People who have lost a right hand below the elbow need an arm they can wear from morning to night. They cook, carry shopping, hold a key and pick up small things with it. The product is a muscle-controlled prosthetic forearm with a five-digit hand, for adults of medium build. Two forearm muscles give the commands, and the wearer's other hand is sound.

The hand needs a key grip, a three-finger pinch with the other fingers out of the way, and a hook grip for bags. A knocked finger should give and come back. Clinics must be able to exchange hands without tools.

We are a mid-sized orthopaedic maker with machining, plastics, printing, laminating, sheet metal and electronics departments. Outside firms cast, forge, mould, stamp, plate and heat-treat for us.

| Need | Target or limit |
|---|---|
| Volume | 120 a year |
| Cost to make | at most 4,000 dollars |
| Mass with battery | at most 1,100 g |
| Wrist joint to middle fingertip | at most 215 mm |
| Width across the knuckles | at most 95 mm |
| Three-finger pinch; key grip | 36 N; 26 N |
| Bag in the closed hand | 152 N |
| Push on one fingertip; on the thumb | 32 N; 40 N |
| Sideways, halfway along a finger | 44 N |
| Leaning on the knuckles | 500 N |
| Full closing, unloaded | at most 1.2 s |
| One charge, 7.4 V | 16 hours with 400 grips |
| Surroundings | rain and sweat, no immersion |
| Skin contact | ISO 10993 |

**Must fit**
- Residual limb ending 115 mm behind the wrist.
- The 50 mm quick-disconnect wrist: insert 40 mm across, ball cage 34 mm, three M3 threads on an 11.5 mm radius.
- Standard skin electrodes, 27 x 18 mm, with a gain adjuster in the back.

The designer's answer:

**1. What the loads ask of a finger**

The middle finger measures 42 mm to its middle joint and 48 mm beyond. If the outer joint turns 1.14° for each degree at the knuckle, the outer segment turns 2.14 times as fast as the knuckle.

- Pinch: 18 N per finger acts on about 28 + 2.14 × 40 = 114 mm, or 2.05 Nm at the knuckle.
- Fingertip push: 32 N × (42 + 2.14 × 34) mm = 3.7 Nm, held without moving.
- Bag: 38 N per finger × 29 mm = 1.1 Nm, also held.

The largest load is held, not moved, so the drive should lock itself and draw no current while holding.

**2. Five drives, and where they lie**

One motor pulling cords through a differential would be lighter. It cannot pinch with two fingers while the other two stay tucked away, so each digit gets its own drive.

A 41 mm gear motor and its screw need over 70 mm in line. A 42 mm first segment cannot hold that; the palm can. With knuckles 99 mm from the base, the finger motors end 16.5 mm from it. The thumb's drive fits in its own long first segment.

Finger roots 20 mm wide at a 21.5 mm pitch give about 85 mm across the knuckles.

**3. Screw, nut and crank**

- A 10 mm coreless motor with a 22:1 gearhead gives 5.6 mNm × 22 × 0.8 = 99 mNm at its 1.8 A limit.
- On a greased Tr 4 x 1 screw (friction 0.11) that makes 272 N, of which about 235 N reaches the nut's pin.
- The nut travels 15 mm for 90°, a mean crank of 9.5 mm, so the stalled knuckle gives 2.2 Nm.
- The pinch asks 2.05 Nm / 10.3 mm = 199 N at its own angle.
- The thread climbs at 5.2° against a friction angle of 6.5°. It locks, with little to spare. Below a friction of about 0.09 a bag or a hot pan could creep out of the hand, so the controller watches the encoders during a hold and drives a nut back once it has crept 0.1 mm. Against a bag that takes at most 1.1 Nm / 7 mm = 157 N of the 235 N. The hold without power has to be tested with a shaken bag.

A flange on the screw passes thrust to a 5 x 10 x 4 mm ball bearing (830 N static), so the motor shaft carries only torque. Screws are 17-4PH, hardened after cutting, because the nut's pin lies 7 mm off the axis and bends the thin core. Nuts are phosphor bronze, which slides on steel and in an aluminium guide without galling.

The thumb has a 25:1 gearhead. It needs 200 N for the key grip and gives 265 N. Its grip pushes the screw toward the motor, so its bearing rests on a circlip behind the flange.

**4. Fingers that follow, give and fail cheaply**

A crossed stainless link from the knuckle block bends the outer segment, so no second motor is needed. A yoke joins nut and finger, its arms lying in the finger's flanks to leave the gripping face closed. A slot in the yoke, with 3 mm of travel, lets a knocked finger fold 20°, and a torsion spring at the middle joint brings it back.

The yoke pulls on a 3 mm PEEK pin. A 32 N fingertip push puts 3.67 Nm / 7 mm = 525 N on it; the coupling is steeper near the open end, so I allow 560 N. It should shear near 780 N, before dearer pieces break.

The finger's root is 20 mm wide. A 44 N side load makes 1.85 Nm, or 136 N at each ear, and bends the hardened 3 mm knuckle pin to about 170 MPa.

**5. Thumb position and wrist by hand**

A sixth motor for thumb swing and a powered wrist would add mass and cost to an arm short of both. The wearer has a sound hand, so both are set by hand. The thumb swings 68° between two stops. Three 39 N springs press a roller into a vee 5 mm from the axis: 117 N × 5 mm ≈ 0.6 Nm.

The index and middle knuckles lean toward each other, so their tips converge on the opposed thumb.

**6. The path from knuckles to elbow**

A milled 7075 chassis carries the four finger units, the thumb and the circuit board. The bag is its hardest case: 152 N × 37 mm = 5.6 Nm on about 68 mm³ at the rear block screws, or 83 MPa. Leaning adds little: 500 N at the knuckle band runs about 2 mm from the deck's middle, which makes 1 Nm, or 15 MPa of bending.

A wrist plate joins chassis and bought coupling. In the forearm, the coupling's insert stands by four keys in a ring bonded into the shell, and a threaded ring clamps it.

**7. Forearm: cost against mass**

A carbon laminate at half the wall would weigh about a third less than nylon, but each shell is hours of handwork. I choose a rotationally moulded PA6 shell with a 3 mm wall in a stock size, opened on a router and lacquered. This serves the cost and adds to the mass, which ends above its target. To take out the 135 g, the shell must change to carbon after all, which saves about 95 g of its 286 g, and socket and metal parts must give up the other 40 g. Still to be worked out are the hours of handwork, the parts that give up the 40 g, and the seats in half the wall: the charging port's recess alone is 1.5 mm deep. If the handwork breaks the 4,000 dollars, the buyer has to choose between mass and price.

The socket is personal: 2.2 mm of skin-grade silicone, laid on the wearer's cast. A foam bed backs it. The battery lies in the 115 mm ahead of the limb.

**8. Processes at 120 arms a year**

- Chassis, knuckle blocks, yokes and the thumb's mount, bracket, frame and drive link: milled 7075; the yokes and thumb parts are anodised. Die-casting tools would not pay at 480 blocks a year.
- First segments: moulded PA6-GF30, for strong pivots. At this volume they cost more than printed ones. The mould asks for draft and cored walls.
- Outer segments, thumb shells, palm shell and back cover: printed PA12, which needs no tools for three finger lengths.
- Links: laser-cut stainless with reamed eyes.
- Pads: moulded silicone. Palm cover, cuff and boot: moulded EPDM.
- Bought: motors, bearings, coupling, slip-ring plug, electrodes, battery, charging port, switches, dowels and screws.

**9. Leads and water**

Each motor has one eight-wire lead to its own board socket. The thumb's lead is fine-stranded silicone and passes close to both thumb axes. Supply and two muscle signals cross the wrist through a coaxial slip ring. Each electrode has its own 50 mA resettable fuse. Both boards are varnished, and a 2.5 mm hole drains the forearm at the wrist. Rain also gets into the palm, so the motors are bought with encoders sealed within their 41 mm; a cap behind them would not fit, as the thumb's heel leaves under 1 mm behind its motor. When the arm hangs, water under the deck gathers on the knuckle band, and a 2.5 mm notch in the back cover's edge lets it out there.

**10. Assembly and service**

1. Build each finger's screw, bearing, nut and motor; clamp them in the knuckle block; pin the finger on.
2. Screw coupling, wrist plate and chassis together, then the four fingers, with screws from the back of the hand.
3. Build the thumb on its bracket and mount; screw it down.
4. Fit board and leads, palm shell, palm cover, boot core, boot, back cover and cuff.
5. In the shell: tray, battery, ring, port, bed, socket, electrodes, eyelets and donning tube.
6. Fit the wrist insert and lock ring; push the hand on.

A full turn frees the hand. The gain adjusters are reached through two eyelets. Changing a finger drive means parting the bond between cuff and palm cover.

**11. Check against the brief**

| Target | Verdict |
|---|---|
| 120 a year | the processes suit it; machine and bench hours for ten arms a month are still to be worked out |
| 4,000 dollars | not costed; stock shell, printed plastics and hand-set thumb and wrist serve it, but the change to carbon undoes the shell's share |
| 1,100 g | missed: about 1,235 g estimated |
| 215 mm long | met, 191.5 mm |
| 95 mm wide | met, about 85 mm |
| Pinch 36 N | 235 N available for 199 N; to be tested |
| Key grip 26 N | 265 N available for 200 N; to be tested |
| Bag 152 N | to be tested, above all the socket's hold on the limb; chassis 83 MPa |
| Fingertip 32 N | 560 N on a pin that shears near 780 N; to be tested |
| Thumb 40 N | about 250 N on an 830 N bearing; to be tested |
| Sideways 44 N | to be tested, above all the nylon root; knuckle pin about 170 MPa |
| Leaning 500 N | to be tested in shell and socket; light for the chassis, at 15 MPa of bending |
| Closing 1.2 s | met at 7.4 V, fingers 15 mm at 16.5 mm/s = 0.91 s; thumb 9 mm at 14.5 mm/s = 0.62 s; at a nearly empty pack's 6 V the fingers take 1.12 s before friction, which has to be timed |
| 16 hours, 400 grips | met with a new pack: 400 × 2.1 s × 4 A + 16 h × 70 mA = 2.05 Ah of 2.35 Ah; the other 0.3 Ah can drive creeping nuts back 1,350 times, for 0.2 s at 4 A; a pack worn below 87% of its capacity misses the 16 hours and must be replaced |
| Rain and sweat | to be tested; finger joints are open, and the palm rubber stops only dirt, so the encoders are sealed and the back cover drains |
| ISO 10993 | to be tested |
| Knocked finger | gives 20°; return to be tested |
| Limb, wrist, electrodes | met as drawn: socket floor about 115 mm behind the wrist; insert 40 mm, cage 34 mm, three M3 on 11.5 mm; electrodes 27 x 18 mm, adjusters under the eyelets |
| Hand exchanged without tools | met, by a full turn |

Trade-offs I accept: the pinch is tip to tip, not pad to pad. The opposed thumb bares its well at the hand's edge. In the key position, the fully closed thumb presses the palm cover's rim aside.

Three open points hold up the release, besides the tests in the table:
- creep in a grip held without power, to be tested with a shaken bag
- 135 g too much; the model that follows has neither the carbon shell nor the lighter socket and metal parts
- the cost to make, and the machine and bench hours for ten arms a month, to be added up with the carbon shell in them

design.py (build123d, millimetres) builds the pieces and their assembly, and ends with product, the parts list, where each made piece names the folder of its shop programs. Part 1 of 4:

FILE: design.py
"""Right below-elbow myoelectric prosthesis: a five-motor hand, a quick-disconnect wrist, a forearm shell and an inner socket."""

import math
from functools import cache

from build123d import *


# The hand's origin is on the wrist axis at its base: Y to the fingertips, X to the thumb, Z out of the palm.
# A row of a sculpted body is (y, x0, x1, z0, z1, fullness); fullness 2 is an ellipse, 6 nearly square.
WRIST_HEIGHT = 26

# ---- Fits and threads
PRESS, RUN = -0.02, 0.03  # reamers under and over an m6 dowel
NYLON_RUN = 0.1  # pivots that a spring must turn in nylon, which closes behind the tool and swells
PIVOT_D, LINK_PIN_D, COUPLING_PIN_D, MIDDLE_PIN_D = 3, 2, 2.5, 4
LEAD_IN, MILL_R, BULL_R = 0.3, 1.7, 1.5
PITCH = {1.6: 0.35, 2: 0.4, 2.5: 0.45, 3: 0.5, 4: 0.7}
CLEAR = {2: 2.2, 2.5: 2.7, 3: 3.2, 4: 4.5}

# ---- Actuator, along Y from the gearhead's face
MOTOR_D, MOTOR_L, GEARHEAD_L, ENCODER_L = 10, 41, 13, 4
SHAFT_D, SHAFT_L, THUMB_SHAFT_L, SHAFT_FLAT = 2, 4.5, 7.5, 0.6
BEARING_ID, BEARING_OD, BEARING_W, RACE_T = 5, 10, 4, 1.2  # F5-10M thrust ball bearing: 950 N dynamic, 830 N static
SHIM_T, CLIP_T, CLIP_GROOVE = 0.5, 1, (10.4, 1.1)  # DIN 988 5 x 10 shim, DIN 472 10 x 1 circlip
FLANGE_D, FLANGE_L, FLANGE_TAP = 9, 3.5, 5.4
# A gripping finger pulls on its screw: shim, flange, bearing, the housing's shoulder.
# The gripping thumb pushes on its screw: circlip, bearing, flange, shim.
FINGER_FLANGE_Y, THUMB_FLANGE_Y = SHIM_T, CLIP_T + BEARING_W
FINGER_SHOULDER, THUMB_SHOULDER = FINGER_FLANGE_Y + FLANGE_L + BEARING_W, THUMB_FLANGE_Y + FLANGE_L + SHIM_T
SCREW_D, SCREW_LEAD, RELIEF_D, RELIEF_L = 4, 1, 2.7, 1.6  # Tr 4 x 1
FINGER_SCREW = (FINGER_FLANGE_Y, FINGER_FLANGE_Y, FINGER_SHOULDER, 30.5, SHAFT_L)  # start, flange, neck, end, motor shaft
THUMB_SCREW = (CLIP_T + 0.3, THUMB_FLANGE_Y, THUMB_FLANGE_Y + FLANGE_L, 28.5, THUMB_SHAFT_L)
NUT_D, NUT_L, THUMB_NUT_L, NUT_TAIL, NUT_FLAT, NUT_PIN_Z, NUT_PLAY = 7, 12, 10, 4, 2.7, 7, 0.08
LUG_W, LUG_L, LUG_TOP = 3, 4.4, 9.2
HOUSING_W, SEAT_D, CLAMP_L, SLIT_W = 12, MOTOR_D + 0.02, 10, 3.1
HOUSING_FLOOR, GUIDE_TOP, SEAT_TOP, EAR_TOP = -7, 4.5, 5.8, 9.8
CLAMP_SCREW, CLAMP_HEAD, MOTOR_ROOM = (3.4, -4.5, 6.8), 4.1, 10.7

# ---- Fingers, from the knuckle pin: (y along the finger, z toward the palm side)
KNUCKLE_Y, KNUCKLE_Z = 99, -4
LONG, SHORT = 42, 38  # knuckle to middle joint
TIP_LONG, TIP_MEDIUM, TIP_SHORT = 48, 43, 37  # middle joint to tip
FINGERS = {  # x, fan, first segment, outer segment
    "index": (32.3, -2, SHORT, TIP_MEDIUM),
    "middle": (10.8, -1, LONG, TIP_LONG),
    "ring": (-10.8, 1, LONG, TIP_MEDIUM),
    "little": (-32.3, 2, SHORT, TIP_SHORT),
}
INDEX_ROLL, FINGER_ROLL = -6, 3  # the knuckles lean toward the opposed thumb, so that the tips converge as they close
FINGER_RANGE, TIP_BEND = 90, 20
FINGER_MOTOR_Y, BLOCK_FRONT, BLOCK_SCREWS = -41.5, -11, (-22.8, -31)
CRANK, NUT_OPEN, CRANK_ROOF = (8, 7), -14, 11
SHEAR_D, SHEAR_SEAT = 3, 2.97  # PEEK: it bears a 32 N fingertip load (560 N), and shears near 780 N, before bearing, link or finger give
GIVE_L, GIVE_W, GIVE_ANGLE = 3, LINK_PIN_D + 0.06, -14  # slot in the drive link that lets a knocked finger fold 20 degrees
HORN_PIN, TIP_PIN = (7, -5.5), (4, 7)  # crossed four-bar: 1.14 degrees at the middle joint for each at the knuckle
HORN_W, HORN_BOSS, HORN_NOSE, HORN_ROUND = 7, 3.8, (10.5, -3), 2
KEEL_Y, KEEL_Z, THROAT_Z, HORN_SLOT_Y = -16, -15.5, -5.2, 2.2
LINK_T, LINK_DEPTH, LINK_SKEW, LINK_EYE, LINK_SLOT, LINK_ROOM = 2.28, 2.8, 0.9, 2.5, 2.5, 2.8
DRIVE_T, DRIVE_EYE, FORK_W, FORK_EYE, DRAFT = 4, 3.2, 8, 2.4, 0.6
FORK_GAP, THUMB_FORK = LUG_W + 0.3, (3.8, 6)
YOKE_W, YOKE_GAP, YOKE_BRIDGE, YOKE_DEPTH, YOKE_EYE, YOKE_PLAY = 14, 11, (5.6, 8.4), 3.6, 2.7, 0.25
ROOT_W, ROOT_EAR, JOINT_W, JOINT_EAR = 20, 5.2, 14.6, 4.6
HOOD_R, HOOD_REAR, WINDOW, PIT = 10.3, -4.2, ((17, 3.1), (9.5, 3.9)), (23, 1.4)  # window and pit are measured back from the middle joint
LEAN = 0.07  # slope of the faces on which a mould's halves shut
TONGUE_W, TONGUE_R, TIP_LUG_W, TIP_ROOT = 10.6, 6.2, 7.2, 6.8
TIP_LUG_R, TIP_LUG_BEVEL = 3.8, (0.4, 2.3)  # nylon round the link pin
COIL_ROOM, SIDE_PLAY = 7.6, 0.4  # the wound-up coil keeps 0.4 a side
MIDDLE_PIN_L, LINK_PIN_L = JOINT_W - 0.2, TIP_LUG_W - 0.2
PAD_START, PAD_SCREW_Y, PAD_RISE, STUD_NECK = 8.5, 15, 1.5, 2.8
BARB_DEPTH, BARB_LAND, BARB_CONE, STUD_FROM_TIP = 1.5, 0.6, 1, 9.5  # the pad's studs sit in blind pockets
PAD_PILOT, PAD_HOLE, PAD_SINK = 1.2, 1.7, 3.8
RIB_PITCH, RIB_GAP, RIB_DEPTH = 2.4, 1, 0.4
# Return spring: 18 N mm open, 32 N mm and 1260 MPa in the fist. At the knuckle that is 23 N mm, over twice the finger's weight
WIRE_D, COIL_R, COIL_TURNS, COIL_PITCH, LEG_L, PRELOAD = 0.65, 3.8, 9, 0.66, 10, 125
COIL_L = COIL_TURNS * COIL_PITCH
COIL_FLOOR, LEG_SEAT, LEG_HOLE, LEG_DEPTH = COIL_R + WIRE_D / 2 + 0.5, -COIL_R - WIRE_D / 2, 1.2, 6.5
LEG_MOUTH = (COIL_L / 2, COIL_FLOOR, LEG_SEAT + LEG_HOLE / 2)
ARBOR_D, ARBOR_BORE, ARBOR_L = 6.35, MIDDLE_PIN_D + 0.1, COIL_ROOM - 0.3

# ---- Thumb; its own frame lies at the flexion pivot, y along the actuator, z toward the index finger
SWING_X, SWING_Z, SWING_START, SWING_RANGE = 16, 14, 16, 68
THUMB_Y, THUMB_ARM, THUMB_LEAN, THUMB_RANGE = 28, 28, 32, 32
THUMB_JOINT = (61.5, -8.5)
THUMB_MOTOR_Y, THUMB_NUT_OPEN, FRAME_FRONT, GUIDE_END = 24.5, 37.8, 55.8, 53.5
THUMB_ANCHOR, THUMB_STUD, THUMB_TIP_STUD = (2, 15), (0, 6), (-2.5, -7.2)
THUMB_LINK_T, THUMB_LINK_DEPTH, THUMB_LINK_X, THUMB_LINK_EYE, THUMB_TONGUE = 1.52, 3.4, -6.2, 2.75, 6
STUD_D, STUD_L, STUD_HEAD, STUD_HEAD_L = 3.5, 11.5, 4.4, 0.6
BRACKET_T, HUB_Y, MOUNT_Y, END_PLAY = 8, (-10, 6), (-15, 13), 0.05
MOUNT_FLOOR, MOUNT_SCREWS, STOP_ARM = -4.3, ((3.5, -11), (3.5, 7)), 3.6
# Detent: three springs of 39 N press a roller into a vee 5 mm from the swing axis. It holds 0.6 N m without friction, or 9 N at the pad
DETENT_TILT, DETENT_DEPTH, DETENT_PITCH, DETENT_SPRING_D, DETENT_WIRE, DETENT_FREE = 12, 19, 4.7, 4, 0.8, 15.1
ROLLER_D, ROLLER_L, ROLLER_DEPTH, ROLLER_SLOT = 4, 14, 5, 4.1
# The magnet rides in the boot's core. Opposed, it stands 4 mm over one end of the reed, with no steel between; lateral, it is 12 mm away
MAGNET_AT, MAGNET_D, MAGNET_T, REED_AT, REED_SIZE = (1.7, -1.2, 11.5), 3, 2, (-8.2, 5, 2), (2.8, 14, 3)
HEEL_R, THUMB_WALL = 23, 1.5
HEEL_FLAT = 22.1  # under the boot, where the closed thumb passes its mount
THUMB_ROWS = [(-HEEL_R, -14.5, 14.5, -HEEL_R, HEEL_R, 2), (11, -14.3, 14.3, -22.4, 23.2, 2.15), (16.5, -14.1, 14.1, -22.3, 20, 2.15),
              (23, -13.8, 13.8, -22.2, 13.9, 2.2), (35, -13, 13, -22, 10.2, 2.5), (50, -12.2, 12.2, -21.8, 7.8, 2.9), (63, -11.4, 11.4, -21.3, 4.4, 2.8)]
THUMB_MOUTH, THUMB_RINGS, THUMB_RING = ((53.4, 12), (60, -25)), (2.5, 5, 7.5), (0.8, 0.25)
MOUTH_WALL, MOUTH_DEPTH = 1.1, 13  # the tip's round root turns in the mouth
TIP_PIN_L, KNOCK_OUT = 14, 1.2  # the tip's pin goes in from the back, and is driven out through a small hole
THUMB_SCREWS, THUMB_SCREW_SEAT = ((-18, 1), (8, -17.5), (45, -17.8)), -1.8
THUMB_TIP_ROWS = [  # share of the lean at which the row stands, y, half width, z0, z1, fullness
    (0, -8.8, 10, -7.2, 12.8, 2.6), (0, -6, 10.3, -9.8, 12.9, 2.7), (0, -3, 10.4, -11.1, 12.8, 2.7), (0.1, 0, 10.4, -11, 12.8, 2.6), (0.4, 4, 10.3, -10.2, 12.6, 2.5),
    (0.75, 8.5, 10.1, -10, 11.2, 2.4), (1, 13, 9.8, -10.8, 9.4, 2.3), (1, 19, 9.4, -10.2, 8.9, 2.3), (1, 25, 9.1, -8.8, 9, 2.3)]
THUMB_PAD_ROWS = [(y, -w, w, *rest) for y, w, *rest in (
    (8, 10.1, -9.6, 10.6, 2.4), (13, 9.8, -9.5, 9.4, 2.3), (19, 9.4, -9.1, 8.9, 2.3), (25, 9.1, -8.3, 9, 2.3), (30, 8.7, -7.7, 8.7, 2.3),
    (33.5, 8, -7.1, 7.7, 2.2), (36.2, 6.7, -6.3, 5.8, 2.1), (38.2, 4.8, -5, 3.5, 2), (39.4, 2.8, -3.4, 1.4, 2), (40, 0.4, -1.4, -0.8, 2))]
THUMB_PAD_EDGE = ((11, 13), (22, -13))
THUMB_SPIGOT, SPIGOT_DOME = [(10, -6.8, 6.8, -6.6, 7, 2.2), (22, -6.8, 6.8, -6, 6.8, 2.3), (37.5, -6.6, 6.6, -5.7, 6.5, 2.3)], 8.5
SPIGOT_GROOVE, SPIGOT_BARB, THUMB_PAD_SCREW, PAD_BOSS = (23.5, 28), 1.2, (0, 17, 7.5), (5.6, 2)
BOOT_WALL, CORE_WALL, BOND_GAP, CORE_REAR, CORE_TOE, CORE_SEAT = 1.9, 1.1, 0.1, -12.5, 8, 9.5
CORE_FOOT, CORE_SCREWS, CORE_TAP, PIN_SWEEP, REED_SWEEP = ((-1.5, 10.2), (-9.5, 1.8)), ((7.2, -6.5), (7.2, -1.4)), 5.5, 7.7, 10.7
# The boot runs from the ball of the thumb, through a slight waist, into a collar on the heel: x along the bracket, y0, y1, half height, fullness
BOOT_ROWS = [(-16, -22.5, 28, 16, 2), (4, -21.6, 27.7, 15.5, 2), (10, -19.7, 26.7, 14.5, 2), (17.3, -21.7, 24.3, 13.8, 2), (20.5, -20.3, 22.4, 11.9, 2)]
COLLAR_WALL, LIP_GRIP = 1, 0.35  # the thin collar is stretched onto the heel, and wipes it
LIP_GIVE, LIP_LANDS = 0.6, 30  # the thumb's web lifts the lip so far at this flexion
BOOT_HEM, HEM_RAMP = ((-60, 12), (0, 0), (6, -1.5)), 9  # its lower edge (x, z), inside the palm

# ---- Palm
PALM_ROWS = [(0, -25.5, 25.5, -25, 25, 2), (4, -29, 28.5, -25.5, 24.9, 2.1), (13, -35.5, 35.5, -26, 24.2, 2.5), (27, -39.5, 39.5, -26, 23, 2.9),
             (43, -41, 41, -25.7, 21.4, 3.2), (60, -41.3, 41.3, -24.5, 16.6, 3.6), (70, -41.3, 41.3, -22.5, 13.9, 4), (80, -41.6, 41.6, -18.3, 12.2, 4.8),
             (94, -41.8, 41.8, -17, 11.8, 8.5)]
PALM_FRONT, PALM_HEM = 87.4, ((-43, 92.8), (-24, 92.2, 6), (-18, 90.2, 6), (20, 89, 40), (43, 90.6))
PARTING_Z, COVER_WALL, CUFF_Y = -3, 1.6, 17
# The cover's hem hooks under the palm shell's rim, and its skirt is shut in behind the back cover's wall
BEAD_Y, BEAD_H, BEAD_T, SKIRT_H, SHELL_RIM = (28, 79), 1.2, 1.7, 3, 0.4
LAP_Y, LAP_H = (7, 15.5), 8  # tongues of the cover, bonded inside the cuff's ends
COVER_STUD_D, COVER_STUD_BARB = 3.6, 0.7
COVER_STUDS = ((4, 81.5, 8), (-16.3, 75, 9), (21, 75, 9), (29, 67.5, 10), (10, 67.5, 11), (-10, 67.5, 11), (-29, 67.5, 10),
               (-10, 52, 15), (-27, 52, 13), (-10, 33, 18), (-26, 33, 15), (-10, 15, 20))
TAIL_Y, TAIL_W, TAIL_T = (6.5, CUFF_Y + 3), 48, 1.9  # the back cover's tail lies under the cuff
WELL_Z, WELL_STEP, WELL_PLAY, WELL_END = 4, (47.7, 7.4), 0.25, ((17.3, -22, 26, 14.1, 2.1), (26, -24, 31, 16, 2.5))
PALM_SHELL_WALL, PALM_SHELL_Y, PALM_SHELL_NOTCH = 1.6, (9, PALM_FRONT - COVER_WALL - 0.3), (-3.2, 60.2, 20)
PALM_RIBS, PALM_CROSS_RIBS, CROSS_RIB_Z = ((-20.3, 22), (0, 54)), (22, 43, 62.5), 2.7
RIDGE_H, RIDGE_W = 0.4, 1.4
BAND_Y, BAND_HALF, BAND_Z = (80, 88), 41.6, -18.2
YOKE_LANE, LANE_END = (4.2, 10.9), -24.5  # heights and rear end of a drive link's way through the palm, from the knuckle pin
DECK_Z, DECK_T, MOUNT_SINK = -10.4, 3.6, 6.7
SEAT_END, SEAT_R, BLOCK_SCREW_Z, BLOCK_SINK_Z, BLOCK_SINK = -55, 3.3, -9.8, -10.3, 6.6  # from the knuckle pin
RAIL_X, RAIL_Z, RAIL_END = (15.3, 23.8), -6, 41
FOOT_Y, FOOT_TOP, FOOT_BOTTOM = (2, 7), -2, -20
FOOT_SCREWS = ((-11, -5.5), (11, -5.5), (-7, -17), (7, -17))
COVER_SCREWS, COVER_SEAT = ((-19.5, 10), (19.5, 10), (-31.4, 72.1), (31.4, 72.1)), -16.5
PALM_SCREWS, POST_D, POST_FLOOR = ((-20.7, 82.2, PARTING_Z), (20.7, 82.2, PARTING_Z), (-19.5, 22, RAIL_Z)), 6.4, 2
BOARD_X, BOARD_Y, BOARD_T, BOARD_LIFT = 30, (28, 65), 1, 1.5
BOARD_SCREWS = ((-26.5, 41), (26.5, 41), (-26.5, 54), (26.5, 54))
SWITCH_AT, SWITCH_OVAL, SWITCH_T = (0, 54, -26), (12.5, 9.5), 0.8

# ---- Wrist: the 50 mm quick-disconnect standard
WRIST_D, PLATE_BACK, PLATE_RIM, PLATE_SPIGOT, PILOT_D, PLATE_BORE = 50, -2.5, 3.5, 46.4, 43, 13
RING_Y, RING_BAND, SLEEVE_D, RING_END, RING_LIP = -2.7, -7.5, 44, -25, 36
SLEEVE_BORE, SLEEVE_DEPTH = SLEEVE_D + 0.2, RING_BAND - RING_END + 0.5
BOND_GROOVE, BOND_GROOVES = (2, 0.6), (-12, -17, -22)
INSERT_D, INSERT_END, CAGE_D, CAGE_END, BALL_ROW = 40, -23, 34, -17, -11
CAGE_SCREW_R, CAGE_SINK, COAX_D, COAX_FLANGE, COAX_PIN, COAX_TAGS = 11.5, 6.9, 12, 15, 7, (3, -27)
# An M42 x 1 lock ring clamps the insert on the lamination ring's lip, in whose notches its four keys stand
LOCK_D, LOCK_PITCH, LOCK_Y, LOCK_BORE, LOCK_SLOT = 42, 1, (-5.8, -2.8), 36.2, (3, 1)
LOCK_RELIEF_D, LOCK_RELIEF_Y, KEY_D, KEY_R, KEYS = 42.2, (-7.3, -5.7), 4, 17.5, 4
CLOCK_PIN = (8, -9)
FUSE_BOARD_D, FUSE_BOARD_T, TAG_PITCH, TAG_D, TAG_HOLE = 32, 1.6, 2.54, 0.9, 1

# ---- Forearm: twelve points round each girth, from the thumb side over the top
FOREARM_GIRTHS = [  # little-finger side (x, y), thumb side (x, y), z0, z1
    ((-24.4, RING_BAND), (24.4, RING_BAND), -24.4, 24.4),
    ((-24, -30), (26.8, -28), -24.6, 26),
    ((-26, -62), (32, -55), -25, 32),
    ((-31.3, -112), (45, -98), -25.5, 45),
    ((-34.8, -165), (60, -147), -25.8, 57),
    ((-31.6, -213), (72.5, -192), -25.8, 65),
    ((-20, -258), (82.5, -229), -25.5, 68),
]
ELBOW_GIRTHS = [
    [(86, -242, 24), (77, -243, 46), (61, -251, 61), (42, -268, 67), (20, -285, 61), (1, -297, 45),
     (-6.5, -300, 22), (1, -299, -1), (23, -294, -18), (52, -283, -23.5), (71, -262, -18), (83, -249, 0)],
    [(88, -249, 27), (77.5, -250, 47), (65, -262, 59.5), (55, -286, 64), (40, -311, 59), (21, -331, 44),
     (10, -337, 24), (21, -338, 1), (52, -335, -17), (85, -322, -20.5), (95, -293, -15), (91, -264, 3)],
    # The far wing rolls inward above the condyle, on which the arm hangs, and flares out again
    [(90, -255, 29), (79, -257, 48), (69.5, -270, 58), (64.5, -296, 61), (57, -325, 55), (43, -349, 42),
     (31, -360, 25), (45, -359, 9), (69, -351, 1), (101, -338, -4), (110, -309, -1), (100, -274, 11)],
    [(94, -262, 31), (82, -263, 50), (73.5, -277, 59), (72, -304, 61), (67, -334, 55), (54.5, -362, 42),
     (38, -375, 25), (56, -369, 8), (85, -363, 0), (114, -349, -5), (122, -319, -3), (109, -281, 12)],
]
SHELL_WALL, SOCKET_WALL, SOCKET_GAP, BRIM_LENGTH = 3, 2.2, 0.5, 1.7  # the brim's roll is so many radii long
BRIM_RADII = (*13 * [3.5], 3.8, 4.6, 5.6, 6.4, 6.6, 6.6, 6.2, 5.6, 5, 4.4, 3.8)
BED_AT, BED_AXIS, BED_L, BED_PLAY = (18, -176, 16), (0.19, -1, 0.08), 28, 0.1
LEAD_WAYS, LEAD_WAY_D = ((-28.5, -197, 35.5), (37.5, -186, -21.5)), 13
SOCKET_GIRTHS = [  # round the residual limb
    ((2, -114), (12, -112), 7, 17),
    ((-8, -120), (23, -114), -3, 27),
    ((-15, -137), (32, -128), -10, 34),
]
SOCKET_ROOM = ((0.56, 8.5), (0.67, 7.6), (0.77, 7), (0.81, 3), (0.845, 0.2), (0.875, 0))  # shares of the shell's length, and the room left there for electrodes and leads
MOUTH_AT = (130, -350, 45)  # a point outside the socket's mouth
SOCKET_SCREWS = [(65, -246, 56), (14, -326, 42), (88, -259, 1), (35, -337, -9)]
HEAD_SEAT, NUT_SEAT, NUT_SQUEEZE = -0.3, -5.7, 0.3
SLEEVE_NUT_D, SLEEVE_NUT_L, SLEEVE_NUT_FLANGE, SLEEVE_NUT_T = 6, HEAD_SEAT - NUT_SEAT, 14, 0.8  # the screw's head tightens on the sleeve, not on the nylon
SPANNER_R, SPANNER_D = 5, 1.5  # holes for a pin spanner
EYELETS, EYELET_D, EYELET_BORE = [(6, -266, 56), (46, -236, -22)], 11, 8
EYELET_SHANK, EYELET_L, EYELET_T, EYELET_SEAT = 9.6, 2.4, 0.8, -0.4
SHELL_HOLES = ((EYELETS, EYELET_SHANK + 0.2, EYELET_D + 0.3, EYELET_SEAT), (SOCKET_SCREWS, SLEEVE_NUT_D + 0.3, 8.4, HEAD_SEAT))  # places, hole, spot face and its floor
ELECTRODE, PEG_Z, PEG_L, GAIN_OFFSET = (27, 18, 9.5), -4, 7, 5
PEG_ROOM = ELECTRODE[0] + 2 * PEG_L + 1
COLLAR_T, COLLAR_Z, COLLAR_GRIP, LUG_Z = 2, (-8.4, -3), 0.3, (-7.2, -1.2)  # the socket's collar is stretched round each electrode, and keeps sweat out of the shell
GASKET_D, GASKET_BORE, GASKET_T, GASKET_GAP = 14, 7, 3, 2.1  # foam squeezed by 30%: rain in an eyelet reaches only the electrode's sealed back
WEEP_D, WEEP_Y = 2.5, -27.5  # drain at the lowest point of the hanging arm
PORT_AT, PORT_TURN, PORT_SINK, PORT_PLAY, PORT_LEDGE = (-5, -158, 53), -6, -1.5, 0.1, 2.3
PORT_ENDS, PORT_FLANK = ((-7, 11), (12, 6)), 34  # place and radius of each end; radius of the flanks
TUBE_AT, TUBE_FLANGE, TUBE_T, TUBE_BORE, TUBE_SINK = (45, -117, 29), 23, 3.4, 15, -5.2  # the wearer draws a donning sock out through it
TUBE_HOLE = TUBE_FLANGE + 0.2
TUBE_D, TUBE_L, SPOUT_D, SPOUT_L, SPOUT_BORE = 20, 12, 24, 5, 19.5  # the socket's soft spout grips the tube
BATTERY, BATTERY_AT, PACK_SOCKET = (34, 60, 20), (3, -79, -15.5), (-16, (12, 8.7, 7))  # JST VH 3
TAPE, TAPE_PITCH = (18, 20, 2.5), 32  # two mated hook-and-loop pads

ADD, CUT, COMMON = Mode.ADD, Mode.SUBTRACT, Mode.INTERSECT
BELOW, ABOVE = (Align.CENTER, Align.CENTER, Align.MAX), (Align.CENTER, Align.CENTER, Align.MIN)
SIDE, END = Plane.YZ, Plane.XZ

# ---- Where the links lie
HAND = Pos(0, 0, WRIST_HEIGHT)
ROLL = {name: INDEX_ROLL if name == "index" else FINGER_ROLL for name in FINGERS}
KNUCKLE = {name: HAND * Pos(x, KNUCKLE_Y, KNUCKLE_Z) * Rot(0, ROLL[name], fan) for name, (x, fan, _, _) in FINGERS.items()}
MIDDLE_JOINT = {name: KNUCKLE[name] * Pos(0, first, 0) for name, (_, _, first, _) in FINGERS.items()}
MOUNT_IN_HAND = Pos(SWING_X, THUMB_Y, SWING_Z)
BRACKET_IN_HAND = MOUNT_IN_HAND * Rot(0, -SWING_START, 0)
THUMB_IN_BRACKET = Pos(THUMB_ARM, 0, 0) * Rot(0, 0, -THUMB_LEAN) * Rot(0, -90, 0)
MOUNT, BRACKET = HAND * MOUNT_IN_HAND, HAND * BRACKET_IN_HAND
THUMB = BRACKET * THUMB_IN_BRACKET
THUMB_TIP = THUMB * Pos(0, *THUMB_JOINT)
ACTUATOR = {**{name: place * Pos(0, FINGER_MOTOR_Y, 0) for name, place in KNUCKLE.items()}, "thumb": THUMB * Pos(0, THUMB_MOTOR_Y, THUMB_JOINT[1])}
NUT = {**{name: place * Pos(0, NUT_OPEN, 0) for name, place in KNUCKLE.items()}, "thumb": THUMB * Pos(0, THUMB_NUT_OPEN, THUMB_JOINT[1])}
BOARD = HAND * Pos(0, 0, DECK_Z - DECK_T - BOARD_LIFT) * Rot(0, 180, 0)
FLANGE = {name: place * Pos(0, (THUMB_FLANGE_Y if name == "thumb" else FINGER_FLANGE_Y) + FLANGE_L / 2, 0) for name, place in ACTUATOR.items()}
THRUST = {name: place * Rot(90 if name == "thumb" else -90, 0, 0) for name, place in FLANGE.items()}  # Z is the way that a grip forces the screw
FUSE_BOARD = HAND * Pos(0, COAX_TAGS[1], 0) * Rot(90, 0, 0)
DETENT_IN_MOUNT = Pos(0, sum(HUB_Y) / 2, 0) * Rot(0, -DETENT_TILT, 0)
DETENT_SPRINGS, DETENT_SPRING_L = (-DETENT_PITCH, 0, DETENT_PITCH), DETENT_DEPTH - ROLLER_DEPTH - ROLLER_D / 2
VEE_ANGLES, VEE_APEX = [SWING_START - DETENT_TILT + swing for swing in (0, SWING_RANGE)], ROLLER_DEPTH - ROLLER_D / math.sqrt(2)
GIVE = Vector(GIVE_L, 0).rotate(Axis.Z, GIVE_ANGLE)
DRIVE_L = CRANK[0] - NUT_OPEN
THUMB_DRIVE_L = math.dist(THUMB_ANCHOR, (THUMB_NUT_OPEN, THUMB_JOINT[1] + NUT_PIN_Z))
THUMB_LINK_END = (THUMB_JOINT[0] + THUMB_TIP_STUD[0], THUMB_JOINT[1] + THUMB_TIP_STUD[1])
STUD_X = THUMB_LINK_X - THUMB_LINK_T - 0.05
STUD_JOURNALS = (-BRACKET_T / 2 - STUD_X, THUMB_LINK_X + 0.1 - STUD_X)


# ======================================================================== Sketch and feature helpers
def outline(*corners):
    """A face through corners (x, y) or (x, y, radius)."""
    face = Face(Wire.make_polygon([c[:2] for c in corners]))
    for x, y, radius in (c for c in corners if len(c) == 3):
        face = face.fillet_2d(radius, [face.vertices().sort_by_distance((x, y, 0))[0]])
    return face if face.normal_at().Z > 0 else -face


def mirrored(*half):
    return outline(*half, *((-c[0], *c[1:]) for c in half[::-1]))


def lever(a, ra, b, rb):
    """Two circles and the tangents between them."""
    a, b = Vector(a), Vector(b)
    way = (b - a).normalized()
    left, right = (way.rotate(Axis.Z, side * math.degrees(math.acos((ra - rb) / (b - a).length))) for side in (1, -1))
    return Face(Wire([Edge.make_line(a + right * ra, b + right * rb), Edge.make_three_point_arc(b + right * rb, b + way * rb, b + left * rb),
                      Edge.make_line(b + left * rb, a + left * ra), Edge.make_three_point_arc(a + left * ra, a - way * ra, a + right * ra)]))


def across(profile, width, mode=ADD, x=0):
    """Extrudes a side profile (y, z) to a width about x."""
    extrude(SIDE.offset(x - width / 2) * profile, width, dir=(1, 0, 0), mode=mode)


def rod(d, at, way, length):
    return Solid.make_cylinder(d / 2, length, Plane(at, z_dir=way))


def hole(d, at, way, depth, lead=0.0):
    """A round hole from a point, with a lead-in or countersink of 45 degrees."""
    add(rod(d, at, way, depth), mode=CUT)
    if lead:
        add(Solid.make_cone(d / 2 + lead, d / 2, lead, Plane(at, z_dir=way)), mode=CUT)


def tapped(d, at, way, depth):
    """A blind thread, with its tap drill two pitches deeper."""
    hole(d, at, way, depth)
    hole(d - PITCH[d], at, way, depth + 2 * PITCH[d])


def cross_hole(d, at, face=None):
    """A pin's hole along X through (y, z), with its lead-in on the face at x."""
    hole(d, (20, *at), (-1, 0, 0), 40)
    if face:
        hole(d, (face, *at), (-1, 0, 0), 1, LEAD_IN)


def turned(*profile, axis=Axis.Y):
    """Revolves corners (radius, place along the axis)."""
    revolve((Plane.XY if axis == Axis.Y else END) * outline(*profile), axis)


def row_at(rows, y):
    """The row at y, on curves that pass through the given rows and never overshoot them."""
    k = max(i for i in range(len(rows) - 1) if i == 0 or rows[i][0] <= y)
    rates = [[(v - u) / (b[0] - a[0]) for u, v in zip(a, b)] for a, b in zip(rows, rows[1:])]
    slopes = [rates[0], *([2 * p * q / (p + q) if p * q > 0 else 0 for p, q in zip(a, b)] for a, b in zip(rates, rates[1:])), rates[-1]]
    h = rows[k + 1][0] - rows[k][0]
    t = (y - rows[k][0]) / h
    return tuple((1 + 2 * t) * (1 - t) ** 2 * a + t * (1 - t) ** 2 * h * p + t * t * (3 - 2 * t) * b + t * t * (t - 1) * h * q
                 for a, b, p, q in zip(rows[k], rows[k + 1], slopes[k], slopes[k + 1]))


def ring(points):
    return Wire([Edge.make_spline(list(points), periodic=True, parameters=list(range(len(points) + 1)))])


def girth(y, x0, x1, z0, z1, fullness, widest=None):
    z = (z0 + z1) / 2 if widest is None else widest
    turns = [math.radians(-84 + 15 * k) for k in range(24)]
    reach = [(abs(math.cos(t)) ** fullness + abs(math.sin(t)) ** fullness) ** (-1 / fullness) / 2 for t in turns]
    return ring([Vector((x0 + x1) / 2 + (x1 - x0) * r * math.cos(t), y, z + 2 * (z1 - z if math.sin(t) > 0 else z - z0) * r * math.sin(t)) for t, r in zip(turns, reach)])


def dome(row, depth):
    y, x0, x1, z0, z1, fullness = row
    x, z = (x0 + x1) / 2, (z0 + z1) / 2
    return [(y + depth * (1 - math.cos(t)), x + (x0 - x) * math.sin(t), x + (x1 - x) * math.sin(t), z + (z0 - z) * math.sin(t), z + (z1 - z) * math.sin(t), fullness)
            for t in map(math.radians, range(10, 91, 10))]


def body(rows, wall=0.0, start=0.0, end=0.0, past=0.0, widest=None):
    """A smooth solid along Y through rows. wall moves its skin inward; start and end are the depths of domes; past lengthens open ends;
    widest is the height at which a moulded body parts."""
    slope = lambda k, i: (rows[min(k + 1, len(rows) - 1)][i] - rows[max(k - 1, 0)][i]) / (rows[min(k + 1, len(rows) - 1)][0] - rows[max(k - 1, 0)][0])
    first, *middle, last = [(r[0], *(r[i] + wall * math.hypot(1, slope(k, i)) * (1 if i % 2 else -1) for i in range(1, 5)), r[5]) for k, r in enumerate(rows)]
    laid = [*(dome((first[0] + wall, *first[1:]), start - wall) if start else [(first[0] - past, *first[1:])]), *middle,
            *(dome((last[0] - wall, *last[1:]), wall - end)[::-1] if end else [(last[0] + past, *last[1:])])]
    runs = [(0, *laid[0])]
    for a, b in zip(laid, laid[1:]):
        runs.append((runs[-1][0] + math.hypot(b[0] - a[0], max(abs(v - u) for u, v in zip(a[1:5], b[1:5]))), *b))
    count = 22 if start or end else 14
    return Solid.make_loft([girth(*row_at(runs, runs[-1][0] * k / count)[1:], widest) for k in range(count + 1)])


def block(x, y, z):
    """A box between two values on each axis."""
    return Solid.make_box(x[1] - x[0], y[1] - y[0], z[1] - z[0], Plane((x[0], y[0], z[0])))


def drafted(plan, start, end):
    """A plan between two heights, widening from the first to the second."""
    return Solid.extrude_taper(Pos(0, 0, start) * (plan if end > start else -plan), (0, 0, end - start), -DRAFT)


def span(width):
    return (-width / 2, width / 2)


# ======================================================================== Actuator
def make_gear_motor():
    with BuildPart() as motor:
        r = MOTOR_D / 2
        turned((0, -MOTOR_L), (r - 0.5, -MOTOR_L), (r - 0.1, 0.4 - MOTOR_L), (r - 0.1, ENCODER_L - MOTOR_L), (r - 0.4, ENCODER_L - MOTOR_L + 0.2),
               (r - 0.1, ENCODER_L - MOTOR_L + 0.4), (r - 0.1, -GEARHEAD_L), (r, -GEARHEAD_L), (r, 0), (SHAFT_D / 2 + 0.02, 0), (SHAFT_D / 2 + 0.02, -4), (0, -4))
    return motor.part


def make_motor_shaft(length):
    with BuildPart() as shaft:
        add(rod(SHAFT_D, (0, -3.95, 0), (0, 1, 0), 3.95 + length))
        add(block(span(SHAFT_D), (length - 4, length), (SHAFT_FLAT, SHAFT_D)), mode=CUT)
    return shaft.part


def flanged_screw(start, flange, neck, end, shaft):
    """A lead screw with its journal from start to neck. The solid flange carries the thrust; its set screw carries only the motor's torque."""
    journal, thread = BEARING_ID / 2, neck + RELIEF_L
    with BuildPart() as screw:
        turned((0, start), (journal - LEAD_IN, start), (journal, start + LEAD_IN), (journal, neck - LEAD_IN), (journal - LEAD_IN, neck), (RELIEF_D / 2, neck),
               (RELIEF_D / 2, thread), (SCREW_D / 2, thread), (SCREW_D / 2, end - 0.6), (SCREW_D / 2 - 0.6, end), (0, end))
        add(rod(FLANGE_D, (0, flange, 0), (0, 1, 0), FLANGE_L))
        hole(SHAFT_D + 0.01, (0, start, 0), (0, 1, 0), shaft - start + 0.1)
        hole(SHAFT_D - 0.1, (0, start, 0), (0, 1, 0), shaft - start + 0.6)
        tapped(2, (0, flange + FLANGE_L / 2, FLANGE_D / 2), (0, 0, -1), FLANGE_TAP)
    return screw.part


def make_lead_screw():
    return flanged_screw(*FINGER_SCREW)


def make_thumb_lead_screw():
    return flanged_screw(*THUMB_SCREW)


def make_shaft_washer():
    """The turning race of the thrust bearing."""
    with BuildPart() as race:
        Cylinder(BEARING_OD / 2 - 0.1, RACE_T, align=ABOVE)
        Hole(BEARING_ID / 2)
    return race.part


def make_housing_washer():
    """The standing race of the thrust bearing, with the caged balls."""
    bore, r = BEARING_ID / 2 + 0.1, BEARING_OD / 2
    with BuildPart() as race:
        turned((bore, RACE_T + 0.03), (r - 0.3, RACE_T + 0.03), (r - 0.3, BEARING_W - RACE_T), (r, BEARING_W - RACE_T), (r, BEARING_W), (bore, BEARING_W), axis=Axis.Z)
    return race.part


def make_thrust_shim():
    """It takes the light thrust of opening."""
    with BuildPart() as shim:
        Cylinder(BEARING_OD / 2 - 0.03, SHIM_T - 0.03, align=ABOVE)
        Hole(BEARING_ID / 2 + 0.05)
    return shim.part


def make_circlip():
    r = CLIP_GROOVE[0] / 2
    with BuildPart() as clip:
        with BuildSketch(END):
            Circle(r)
            with Locations((0, 0.2)):
                Circle(r - 1.2, mode=CUT)
            with Locations((-1.7, 3.4), (1.7, 3.4)):
                Circle(1.2)
                Circle(0.6, mode=CUT)
            with Locations((0, r)):
                Rectangle(1.4, r, mode=CUT)
        extrude(amount=-CLIP_T)
    return clip.part


def make_drive_nut(length=NUT_L):
    """Its origin is on the screw's axis, under the pin."""
    with BuildPart() as nut:
        add(rod(NUT_D - NUT_PLAY, (0, -NUT_TAIL, 0), (0, 1, 0), length))
        split(bisect_by=Plane.XY.offset(NUT_FLAT), keep=Keep.BOTTOM)
        add(block(span(LUG_W), span(LUG_L), (0, LUG_TOP)))
        hole(SCREW_D, (0, -NUT_TAIL, 0), (0, 1, 0), length)
        cross_hole(LINK_PIN_D + PRESS, (0, NUT_PIN_Z), LUG_W / 2)
    return nut.part


def make_thumb_drive_nut():
    return make_drive_nut(THUMB_NUT_L)


def housing_profile(shoulder, front, floor):
    """Side view of the clamp, bearing seat and nut guide, from the gearhead's face."""
    belly = [(shoulder, HOUSING_FLOOR), (shoulder + 4, floor, 4)] if floor != HOUSING_FLOOR else []
    return outline((-CLAMP_L, HOUSING_FLOOR), *belly, (front, floor), (front, GUIDE_TOP), (shoulder + 1.5, GUIDE_TOP, 2), (shoulder + 0.2, SEAT_TOP),
                   (0.5, SEAT_TOP, 2), (-1, EAR_TOP, 2), (-CLAMP_L, EAR_TOP, 2))


def actuator_seat(at, shoulder, guide):
    """Cuts the stepped bore for gearhead, bearing and nut, the slit, and the clamp screw's hole."""
    at = Vector(at)
    mouth, screw = at - Vector(0, CLAMP_L, 0), at + Vector(CLAMP_SCREW)
    hole(SEAT_D, mouth, (0, 1, 0), CLAMP_L + shoulder, LEAD_IN)
    hole(NUT_D, mouth, (0, 1, 0), CLAMP_L + guide)
    extrude(Pos(at) * lever((0, -CLAMP_L - 2), SLIT_W / 2, (0, guide - SLIT_W / 2), SLIT_W / 2), EAR_TOP + 1, dir=(0, 0, 1), mode=CUT)
    hole(CLAMP_HEAD, screw, (1, 0, 0), HOUSING_W)
    hole(CLEAR[2], screw, (-1, 0, 0), CLAMP_SCREW[0])
    hole(2, screw, (-1, 0, 0), HOUSING_W)


def give_slot():
    """The drive pulls at the slot's rear end. The slot slopes, so that the fork lifts off the nut's guide as it slides back."""
    return lever((0, 0), GIVE_W / 2, GIVE, GIVE_W / 2)


def drive_link_blank():
    """The link before the gap between its arms."""
    throat = YOKE_BRIDGE[0]
    with BuildPart() as link:
        with BuildSketch(SIDE) as profile:
            Rectangle(DRIVE_L, YOKE_DEPTH, align=(Align.MIN, Align.CENTER))
            add(lever((0, 0), FORK_EYE, (GIVE_L, 0), FORK_EYE))
            with Locations((DRIVE_L, 0)):
                Circle(YOKE_EYE)
            fillet([v for v in profile.vertices() if math.isclose(abs(v.Y), YOKE_DEPTH / 2, abs_tol=0.01)], 5)
        extrude(amount=YOKE_W / 2, both=True)
        extrude(mirrored((FORK_W / 2, -3), (FORK_W / 2, throat, BULL_R), (YOKE_W, throat), (YOKE_W, DRIVE_L + 4)), 5, both=True, mode=COMMON)
        add(block(span(FORK_GAP), (-4, throat), span(10)), mode=CUT)
        across(give_slot(), YOKE_W, CUT)
        cross_hole(SHEAR_D + RUN, (DRIVE_L, 0), YOKE_W / 2)
    return link.part


def make_drive_link():
    """A yoke, forked at the nut, which is its origin. Its arms lie flush in the flanks of the finger's root."""
    with BuildPart() as link:
        add(drive_link_blank())
        extrude(mirrored((YOKE_GAP / 2, YOKE_BRIDGE[1], BULL_R), (YOKE_GAP / 2, DRIVE_L + 10)), 5, both=True, mode=CUT)
    return link.part


def make_thumb_drive_link():
    throat, shoulder = THUMB_FORK
    with BuildPart() as link:
        across(lever((0, 0), FORK_EYE, (THUMB_DRIVE_L, 0), DRIVE_EYE), FORK_W)
        extrude(mirrored((FORK_W / 2, -3), (FORK_W / 2, shoulder), (DRIVE_T / 2, shoulder, BULL_R), (DRIVE_T / 2, THUMB_DRIVE_L + 4)), 5, both=True, mode=COMMON)
        add(block(span(FORK_GAP), (-4, throat), span(10)), mode=CUT)
        cross_hole(LINK_PIN_D + RUN, (0, 0), FORK_W / 2)
        cross_hole(PIVOT_D + RUN, (THUMB_DRIVE_L, 0), DRIVE_T / 2)
    return link.part


# ======================================================================== Fingers
HORN_CREST = tuple(Vector(HORN_BOSS, 0).rotate(Axis.Z, math.degrees(math.atan2(*HORN_NOSE[::-1]) + math.acos(HORN_BOSS / math.hypot(*HORN_NOSE)))))[:2]
HORN_BACK = [(KEEL_Y, KEEL_Z), (0, KEEL_Z, 16), (HORN_NOSE[0], -9.5, 6), HORN_NOSE]


def make_knuckle_block():
    with BuildPart() as knuckle:
        with BuildSketch(SIDE):
            add(outline((BLOCK_FRONT, THROAT_Z, MILL_R), (BLOCK_FRONT, 0), (KEEL_Y, 0), *HORN_BACK, HORN_CREST, (-HORN_BOSS, 0), (-HORN_BOSS, THROAT_Z, MILL_R)))
            Circle(HORN_BOSS)
        extrude(amount=HORN_W / 2, both=True)
        fillet([e for e in knuckle.edges() if abs(e.center().X) > 1 and (e.center().Z < KEEL_Z + 0.01)], HORN_ROUND)
        across(Pos(FINGER_MOTOR_Y, 0) * housing_profile(FINGER_SHOULDER, BLOCK_FRONT - FINGER_MOTOR_Y, HOUSING_FLOOR), HOUSING_W)
        hole(2 * MILL_R, (HORN_W / 2, KEEL_Y, HOUSING_FLOOR - MILL_R), (-1, 0, 0), HORN_W)  # relief, so that the floor seats on the deck
        actuator_seat((0, FINGER_MOTOR_Y, 0), FINGER_SHOULDER, BLOCK_FRONT - FINGER_MOTOR_Y + 3)
        add(block(span(LINK_SLOT), (HORN_SLOT_Y, 20), span(40)), mode=CUT)
        cross_hole(PIVOT_D + PRESS, (0, 0), HORN_W / 2)
        cross_hole(COUPLING_PIN_D + PRESS, HORN_PIN, HORN_W / 2)
        for y in BLOCK_SCREWS:
            hole(2.5, (0, y, HOUSING_FLOOR), (0, 0, 1), -HOUSING_FLOOR)
    return knuckle.part


@cache
def segment_skin(length):
    """The first segment as a solid lump: a hood over the knuckle between two round ears, and a smooth waisted shank."""
    half = JOINT_W / 2
    sizes = [(-6, 8.6, -8.5, 8.6, 2.8), (1, 8.7, -8.5, HOOD_R, 2.8), (CRANK[0], 8.5, -8.5, CRANK_ROOF, 2.8), (length / 2 - 2, 7.4, -8, 10.2, 2.4),
             (length - 13, 6.8, -7.4, 8.6, 2.5), (length - 5, half, -7, 7.2, 3), (length + 6, half, -7, 7, 3)]
    # A rebate in each flank, out of which the drive link's arm lifts as the finger closes
    r, hood = YOKE_EYE + YOKE_PLAY, YOKE_GAP / 2 - YOKE_PLAY + 0.05
    floor, front = CRANK[1] - r, CRANK[0] + r
    rebate = Solid.extrude(SIDE.offset(-15) * outline((-8, floor), (front - r * LEAN, floor, r), (front + 6 * LEAN, CRANK[1] + 6), (-8, CRANK[1] + 6)), (30, 0, 0))
    with BuildPart() as ears:
        side, rim = ROOT_W / 2, ROOT_W / 2 - 0.15
        turned((0, -side), (2, -side), (ROOT_EAR, -rim, 1.2), (ROOT_EAR, rim, 1.2), (2, side), (0, side))
        add(block(span(ROOT_W), span(YOKE_W + 2 * YOKE_PLAY), (floor, ROOT_EAR + 1)), mode=CUT)
    with BuildPart() as segment:
        add(body([(y, -w, w, *rest) for y, w, *rest in sizes], widest=0))
        with BuildSketch(SIDE):
            add(outline((HOOD_REAR - 6 * LEAN, 0), (0, -4.5), (10, -10), (length - 9, -10), (length - 6, -JOINT_EAR, 1), (length, -JOINT_EAR), (length, JOINT_EAR),
                        (length - 8.5, JOINT_EAR, 4), (length - 12, 7.6, 8), (length - 23, 12), (HOOD_REAR + 6 * LEAN, 12)))
            with Locations((length, 0)):
                Circle(JOINT_EAR)
        extrude(amount=ROOT_W, both=True, mode=COMMON)
        add(rebate - drafted(mirrored((hood - 0.1, -10), (hood - 0.1, 15)), 15, floor - 1), mode=CUT)
        add(ears.part, rotation=(0, 0, 90))
        hole(PIT[1], (0, length - PIT[0], 12), (0, 0, -1), 2.4)
    return segment.part


def knuckle_room():
    """It opens toward the back of the hand. Its sloping roof is the stop at full extension; ahead of it, a slot passes the coupling link."""
    roof, nose = HORN_BOSS + 0.4, HORN_NOSE[0] + 0.4
    with BuildPart() as room:
        with BuildSketch(SIDE):
            add(outline((-8, -12), (nose + 1, -12), (nose, HORN_NOSE[1]), HORN_NOSE, HORN_CREST, (0, roof), (-8, roof)))
            Circle(roof)
        extrude(amount=HORN_W, both=True)
        add(drafted(mirrored((HORN_W / 2 + 0.15, -10), (HORN_W / 2 + 0.15, 15)), roof + 1, -13), mode=COMMON)
        add(drafted(lever((0, 7), LINK_ROOM / 2, (0, 18), LINK_ROOM / 2), HORN_NOSE[1] - 0.5, -12))
        add(drafted(mirrored((5, ROOT_EAR + 1.6, 1), (4.2, 14, 2)), 1.6, -12))  # cored to an even wall
    return room.part

def link_room(length):
    """Fork, window and the tunnel for the coupling link, all of which widen toward the fingertip. The window's floor seats the return spring."""
    ((rear, narrow), (front, wide)), slope, tail = WINDOW, math.tan(math.radians(DRAFT)), length + 22
    fork, throat = (TONGUE_W + SIDE_PLAY) / 2 - 0.05, length - TONGUE_R - 0.4

    def floor(y):
        return LEG_SEAT - (y - length + LEG_L) * slope

    with BuildPart() as room:
        with BuildSketch():
            add(lever((0, length - rear), narrow, (0, length - front), wide))
            add(mirrored((wide - 0.02, length - front - 0.4), (wide + 0.1, throat), (fork, throat), (fork + (tail - throat) * slope, tail)))
        extrude(amount=13, both=True)
        # The tunnel cores the shank to an even wall
        add(Solid.make_loft([(END.offset(-y) * mirrored((w, -6), (w, top, 0.9 * w))).outer_wire()
                             for y, w, top in ((2.5, 1.45, 6.6), (10, 1.6, 6.8), (13, narrow - 0.25, 6.9), (length - rear + 1, narrow - 0.05, 7.1))], True))
        across(outline((0, floor(0)), (throat, floor(throat)), (throat, -14), (0, -14)), ROOT_W, CUT)
    return room.part


def first_segment_blank(length):
    """As moulded, before its three pins' holes."""
    with BuildPart() as segment:
        add(segment_skin(length))
        add(knuckle_room(), mode=CUT)
        add(link_room(length), mode=CUT)
    return segment.part


def make_first_segment(length):
    with BuildPart() as segment:
        add(first_segment_blank(length))
        cross_hole(PIVOT_D + NYLON_RUN, (0, 0), ROOT_W / 2)
        cross_hole(SHEAR_SEAT, CRANK)
        cross_hole(MIDDLE_PIN_D + PRESS, (length, 0))
    return segment.part


def make_first_segment_long():
    return make_first_segment(LONG)


def make_first_segment_short():
    return make_first_segment(SHORT)


def flat_link(length, thickness=LINK_T, pin=COUPLING_PIN_D, eye=LINK_EYE, depth=LINK_DEPTH, skew=LINK_SKEW):
    """A finger's link runs askew between its eyes, to pass the return spring."""
    with BuildPart() as link:
        with BuildSketch() as blank:
            add(outline((0, -skew - depth / 2), (length, skew - depth / 2), (length, skew + depth / 2), (0, depth / 2 - skew)))
            with Locations((0, 0), (length, 0)):
                Circle(eye)
            fillet([v for v in blank.vertices() if abs(v.Y) > 0.1], 2 if skew else 4)
            with Locations((0, 0), (length, 0)):
                Circle((pin + RUN) / 2, mode=CUT)
        extrude(amount=thickness)
    return link.part


def link_length(first):
    return math.dist(HORN_PIN, (first + TIP_PIN[0], TIP_PIN[1]))


def make_coupling_link_long():
    return flat_link(link_length(LONG))


def make_coupling_link_short():
    return flat_link(link_length(SHORT))


def tip_middle(length, y):
    """Height of the outer segment's middle line, which bends toward the palm at its second knuckle."""
    return max(0, y - 0.45 * length) * math.tan(math.radians(TIP_BEND))


@cache
def tip_body(length, wall=0.0):
    sizes = [(TIP_ROOT, 7.3, 6.8), (0.35 * length, 7, 6.9), (0.58 * length, 6.3, 6.4), (0.8 * length, 5.6, 5.8)]
    rows = [(y, -w, w, tip_middle(length, y) - h, tip_middle(length, y) + h, 2.5) for y, w, h in sizes]
    return body([*rows, (length, -5.1, 5.1, tip_middle(length, length - 4) - 5.1, tip_middle(length, length - 4) + 5.1, 2.4)], wall, end=4)


def pad_room(length, past=3):
    """Side view of all that lies on the pad's side of its seat."""
    end = tip_middle(length, length - 4)
    return outline((PAD_START, PAD_RISE), (0.45 * length, PAD_RISE), (length + 2, end), (length + past, end), (length + past, 30), (PAD_START, 30))


def pad_studs(length, play=0.0):
    """Two barbed studs that button the pad into its segment."""
    bend, rise = 0.45 * length, (tip_middle(length, length - 4) - PAD_RISE) / (0.55 * length + 2)
    neck, barb = STUD_NECK / 2 + play, STUD_NECK / 2 + 0.5 + play
    ledge, land, end = play - BARB_DEPTH, -BARB_DEPTH - BARB_LAND, -BARB_DEPTH - BARB_LAND - BARB_CONE - play
    stud = Solid.revolve(END * outline((0, 1), (neck, 1), (neck, ledge), (barb, ledge), (barb, land), (neck, end), (0, end)), 360, Axis.Z)
    return [Pos(0, y, PAD_RISE + (y - bend) * rise) * stud for y in (0.6 * length, length - STUD_FROM_TIP)]


def make_outer_segment(length):
    arm = lever((0, 0), JOINT_EAR - 0.1, TIP_PIN, TIP_LUG_R)
    top, (bevel, bevel_height) = TIP_PIN[1] + TIP_LUG_R + 0.1, TIP_LUG_BEVEL
    with BuildPart() as lug:  # it is narrower than the tongue, and its bevelled crown folds into the first segment's window
        across(arm, TIP_LUG_W)
        extrude(END * mirrored((TIP_LUG_W / 2, 0), (TIP_LUG_W / 2, top - bevel_height), (TIP_LUG_W / 2 - bevel, top)), PAD_START, both=True, mode=COMMON)
    with BuildPart() as segment:
        add(tip_body(length))
        across(pad_room(length), ROOT_W, CUT)
        with BuildSketch(SIDE):
            add(arm)
            add(outline((0, 0.1 - JOINT_EAR), (7.5, -5.6), (7.5, TIP_PIN[1]), TIP_PIN))
            add(outline((-3, TONGUE_R), (PAD_START, JOINT_EAR), (PAD_START, top), (-3, top)), mode=CUT)
        extrude(amount=TONGUE_W / 2, both=True)
        add(lug.part)
        across(outline((-6, -8), (COIL_FLOOR, -8), (COIL_FLOOR, COIL_FLOOR, 4.5), (-6, COIL_FLOOR)), COIL_ROOM, CUT)
        across(outline((-6, 0.6), (TIP_ROOT, 3.6), (TIP_ROOT, top), (-6, top)), LINK_ROOM, CUT)
        cross_hole(MIDDLE_PIN_D + NYLON_RUN, (0, 0), TONGUE_W / 2)
        cross_hole(COUPLING_PIN_D + PRESS, TIP_PIN, TIP_LUG_W / 2)
        hole(LEG_HOLE, LEG_MOUTH, (0, 1, 0), LEG_DEPTH, LEAD_IN)  # drilled for the spring's leg
        hole(PAD_PILOT, (0, PAD_SCREW_Y, PAD_RISE), (0, 0, -1), 5)
        add(pad_studs(length, 0.05), mode=CUT)
    return segment.part


def pad_blank(length):
    """The ribbed pad before its screw hole."""
    with BuildPart() as grooves:
        with Locations(*[(0, length - k * RIB_PITCH, 0) for k in range(1, int((length - PAD_SCREW_Y - 0.3) / RIB_PITCH))]):
            Box(ROOT_W, RIB_GAP, 60)
        add(tip_body(length, RIB_DEPTH), mode=CUT)
    with BuildPart() as pad:
        add(tip_body(length))
        across(pad_room(length), ROOT_W, COMMON)
        add(grooves.part, mode=CUT)
    return pad.part


def make_finger_pad(length):
    with BuildPart() as pad:
        add(pad_blank(length))
        add(pad_studs(length))
        hole(PAD_HOLE, (0, PAD_SCREW_Y, PAD_RISE), (0, 0, 1), 10)
        hole(PAD_SINK, (0, PAD_SCREW_Y, PAD_RISE + 2.5), (0, 0, 1), 10)
    return pad.part


def make_outer_segment_long():
    return make_outer_segment(TIP_LONG)


def make_outer_segment_medium():
    return make_outer_segment(TIP_MEDIUM)


def make_outer_segment_short():
    return make_outer_segment(TIP_SHORT)


def make_finger_pad_long():
    return make_finger_pad(TIP_LONG)


def make_finger_pad_medium():
    return make_finger_pad(TIP_MEDIUM)


def make_finger_pad_short():
    return make_finger_pad(TIP_SHORT)


def plain_pin(d, length):
    with BuildPart() as pin:
        Cylinder(d / 2, length)
        chamfer(pin.edges().sort_by(Axis.Z)[-1], LEAD_IN)
    return pin.part


def make_middle_pin():
    """The end that goes in last is knurled, to hold in nylon."""
    return plain_pin(MIDDLE_PIN_D, MIDDLE_PIN_L)


def make_link_pin():
    """The end that goes in last is knurled, to hold in nylon."""
    return plain_pin(COUPLING_PIN_D, LINK_PIN_L)


def make_spring_arbor():
    """It keeps the return spring's coil centred on the middle pin."""
    with BuildPart() as arbor:
        add(plain_pin(ARBOR_D, ARBOR_L))
        Hole(ARBOR_BORE / 2)
    return arbor.part


def make_return_spring():
    """Torsion spring about Z; closing the finger winds it tighter."""
    with BuildPart() as spring:
        with BuildSketch(END):
            with Locations((COIL_R, 0)):
                Rectangle(WIRE_D, COIL_L + WIRE_D)
        revolve(axis=Axis.Z)
        for side in (-1, 1):
            add(rod(WIRE_D - 0.02, (COIL_R, 0, side * COIL_L / 2), (0, side, 0), LEG_L))
    return spring.part


# ======================================================================== Thumb
def in_bracket(point):
    """A point (y, z) of the open thumb, seen on the bracket's face."""
    return tuple((THUMB_IN_BRACKET * Pos(0, *point)).position)[:2]


def stop_pins():
    """Places (x, z) in the mount of the pins that the bracket meets at either end of its swing."""
    return [tuple(Vector(STOP_ARM, side * (BRACKET_T + LINK_PIN_D) / 2).rotate(Axis.Z, angle))[:2] for side, angle in ((-1, SWING_START), (1, SWING_START + SWING_RANGE))]


def roller_slot():
    half = (HUB_Y[1] - HUB_Y[0]) / 2
    return mirrored((ROLLER_SLOT / 2, -half, MILL_R), (ROLLER_SLOT / 2, half, MILL_R))


def make_thumb_mount():
    base = RAIL_Z - SWING_Z
    with BuildPart() as mount:
        with BuildSketch(END.offset(-MOUNT_Y[1])):
            add(outline((-0.5, base), (7.5, base), (7.5, -7, 3), (4.6, 4.8, 5), (-6.8, 6.7, 2), (-6.8, -3, 2), (-0.5, -11, 6.5)))
        extrude(amount=MOUNT_Y[1] - MOUNT_Y[0])
        add(DETENT_IN_MOUNT * block(span(24), span(HUB_Y[1] - HUB_Y[0] + 2 * END_PLAY), (MOUNT_FLOOR, 12)), mode=CUT)
        extrude(DETENT_IN_MOUNT * roller_slot(), -BRACKET_T / 2 - ROLLER_SLOT, mode=CUT)
        hole(PIVOT_D + PRESS, (0, MOUNT_Y[1], 0), (0, -1, 0), 30, LEAD_IN)
        for x, z in stop_pins():
            hole(LINK_PIN_D + PRESS, (x, MOUNT_Y[1], z), (0, -1, 0), 30, LEAD_IN)
        for y in DETENT_SPRINGS:
            add(DETENT_IN_MOUNT * rod(DETENT_SPRING_D + 0.1, (0, y, 0), (0, 0, -1), DETENT_DEPTH), mode=CUT)
        for x, y in MOUNT_SCREWS:
            tapped(3, (x, y, base), (0, 0, 1), 7)
    return mount.part
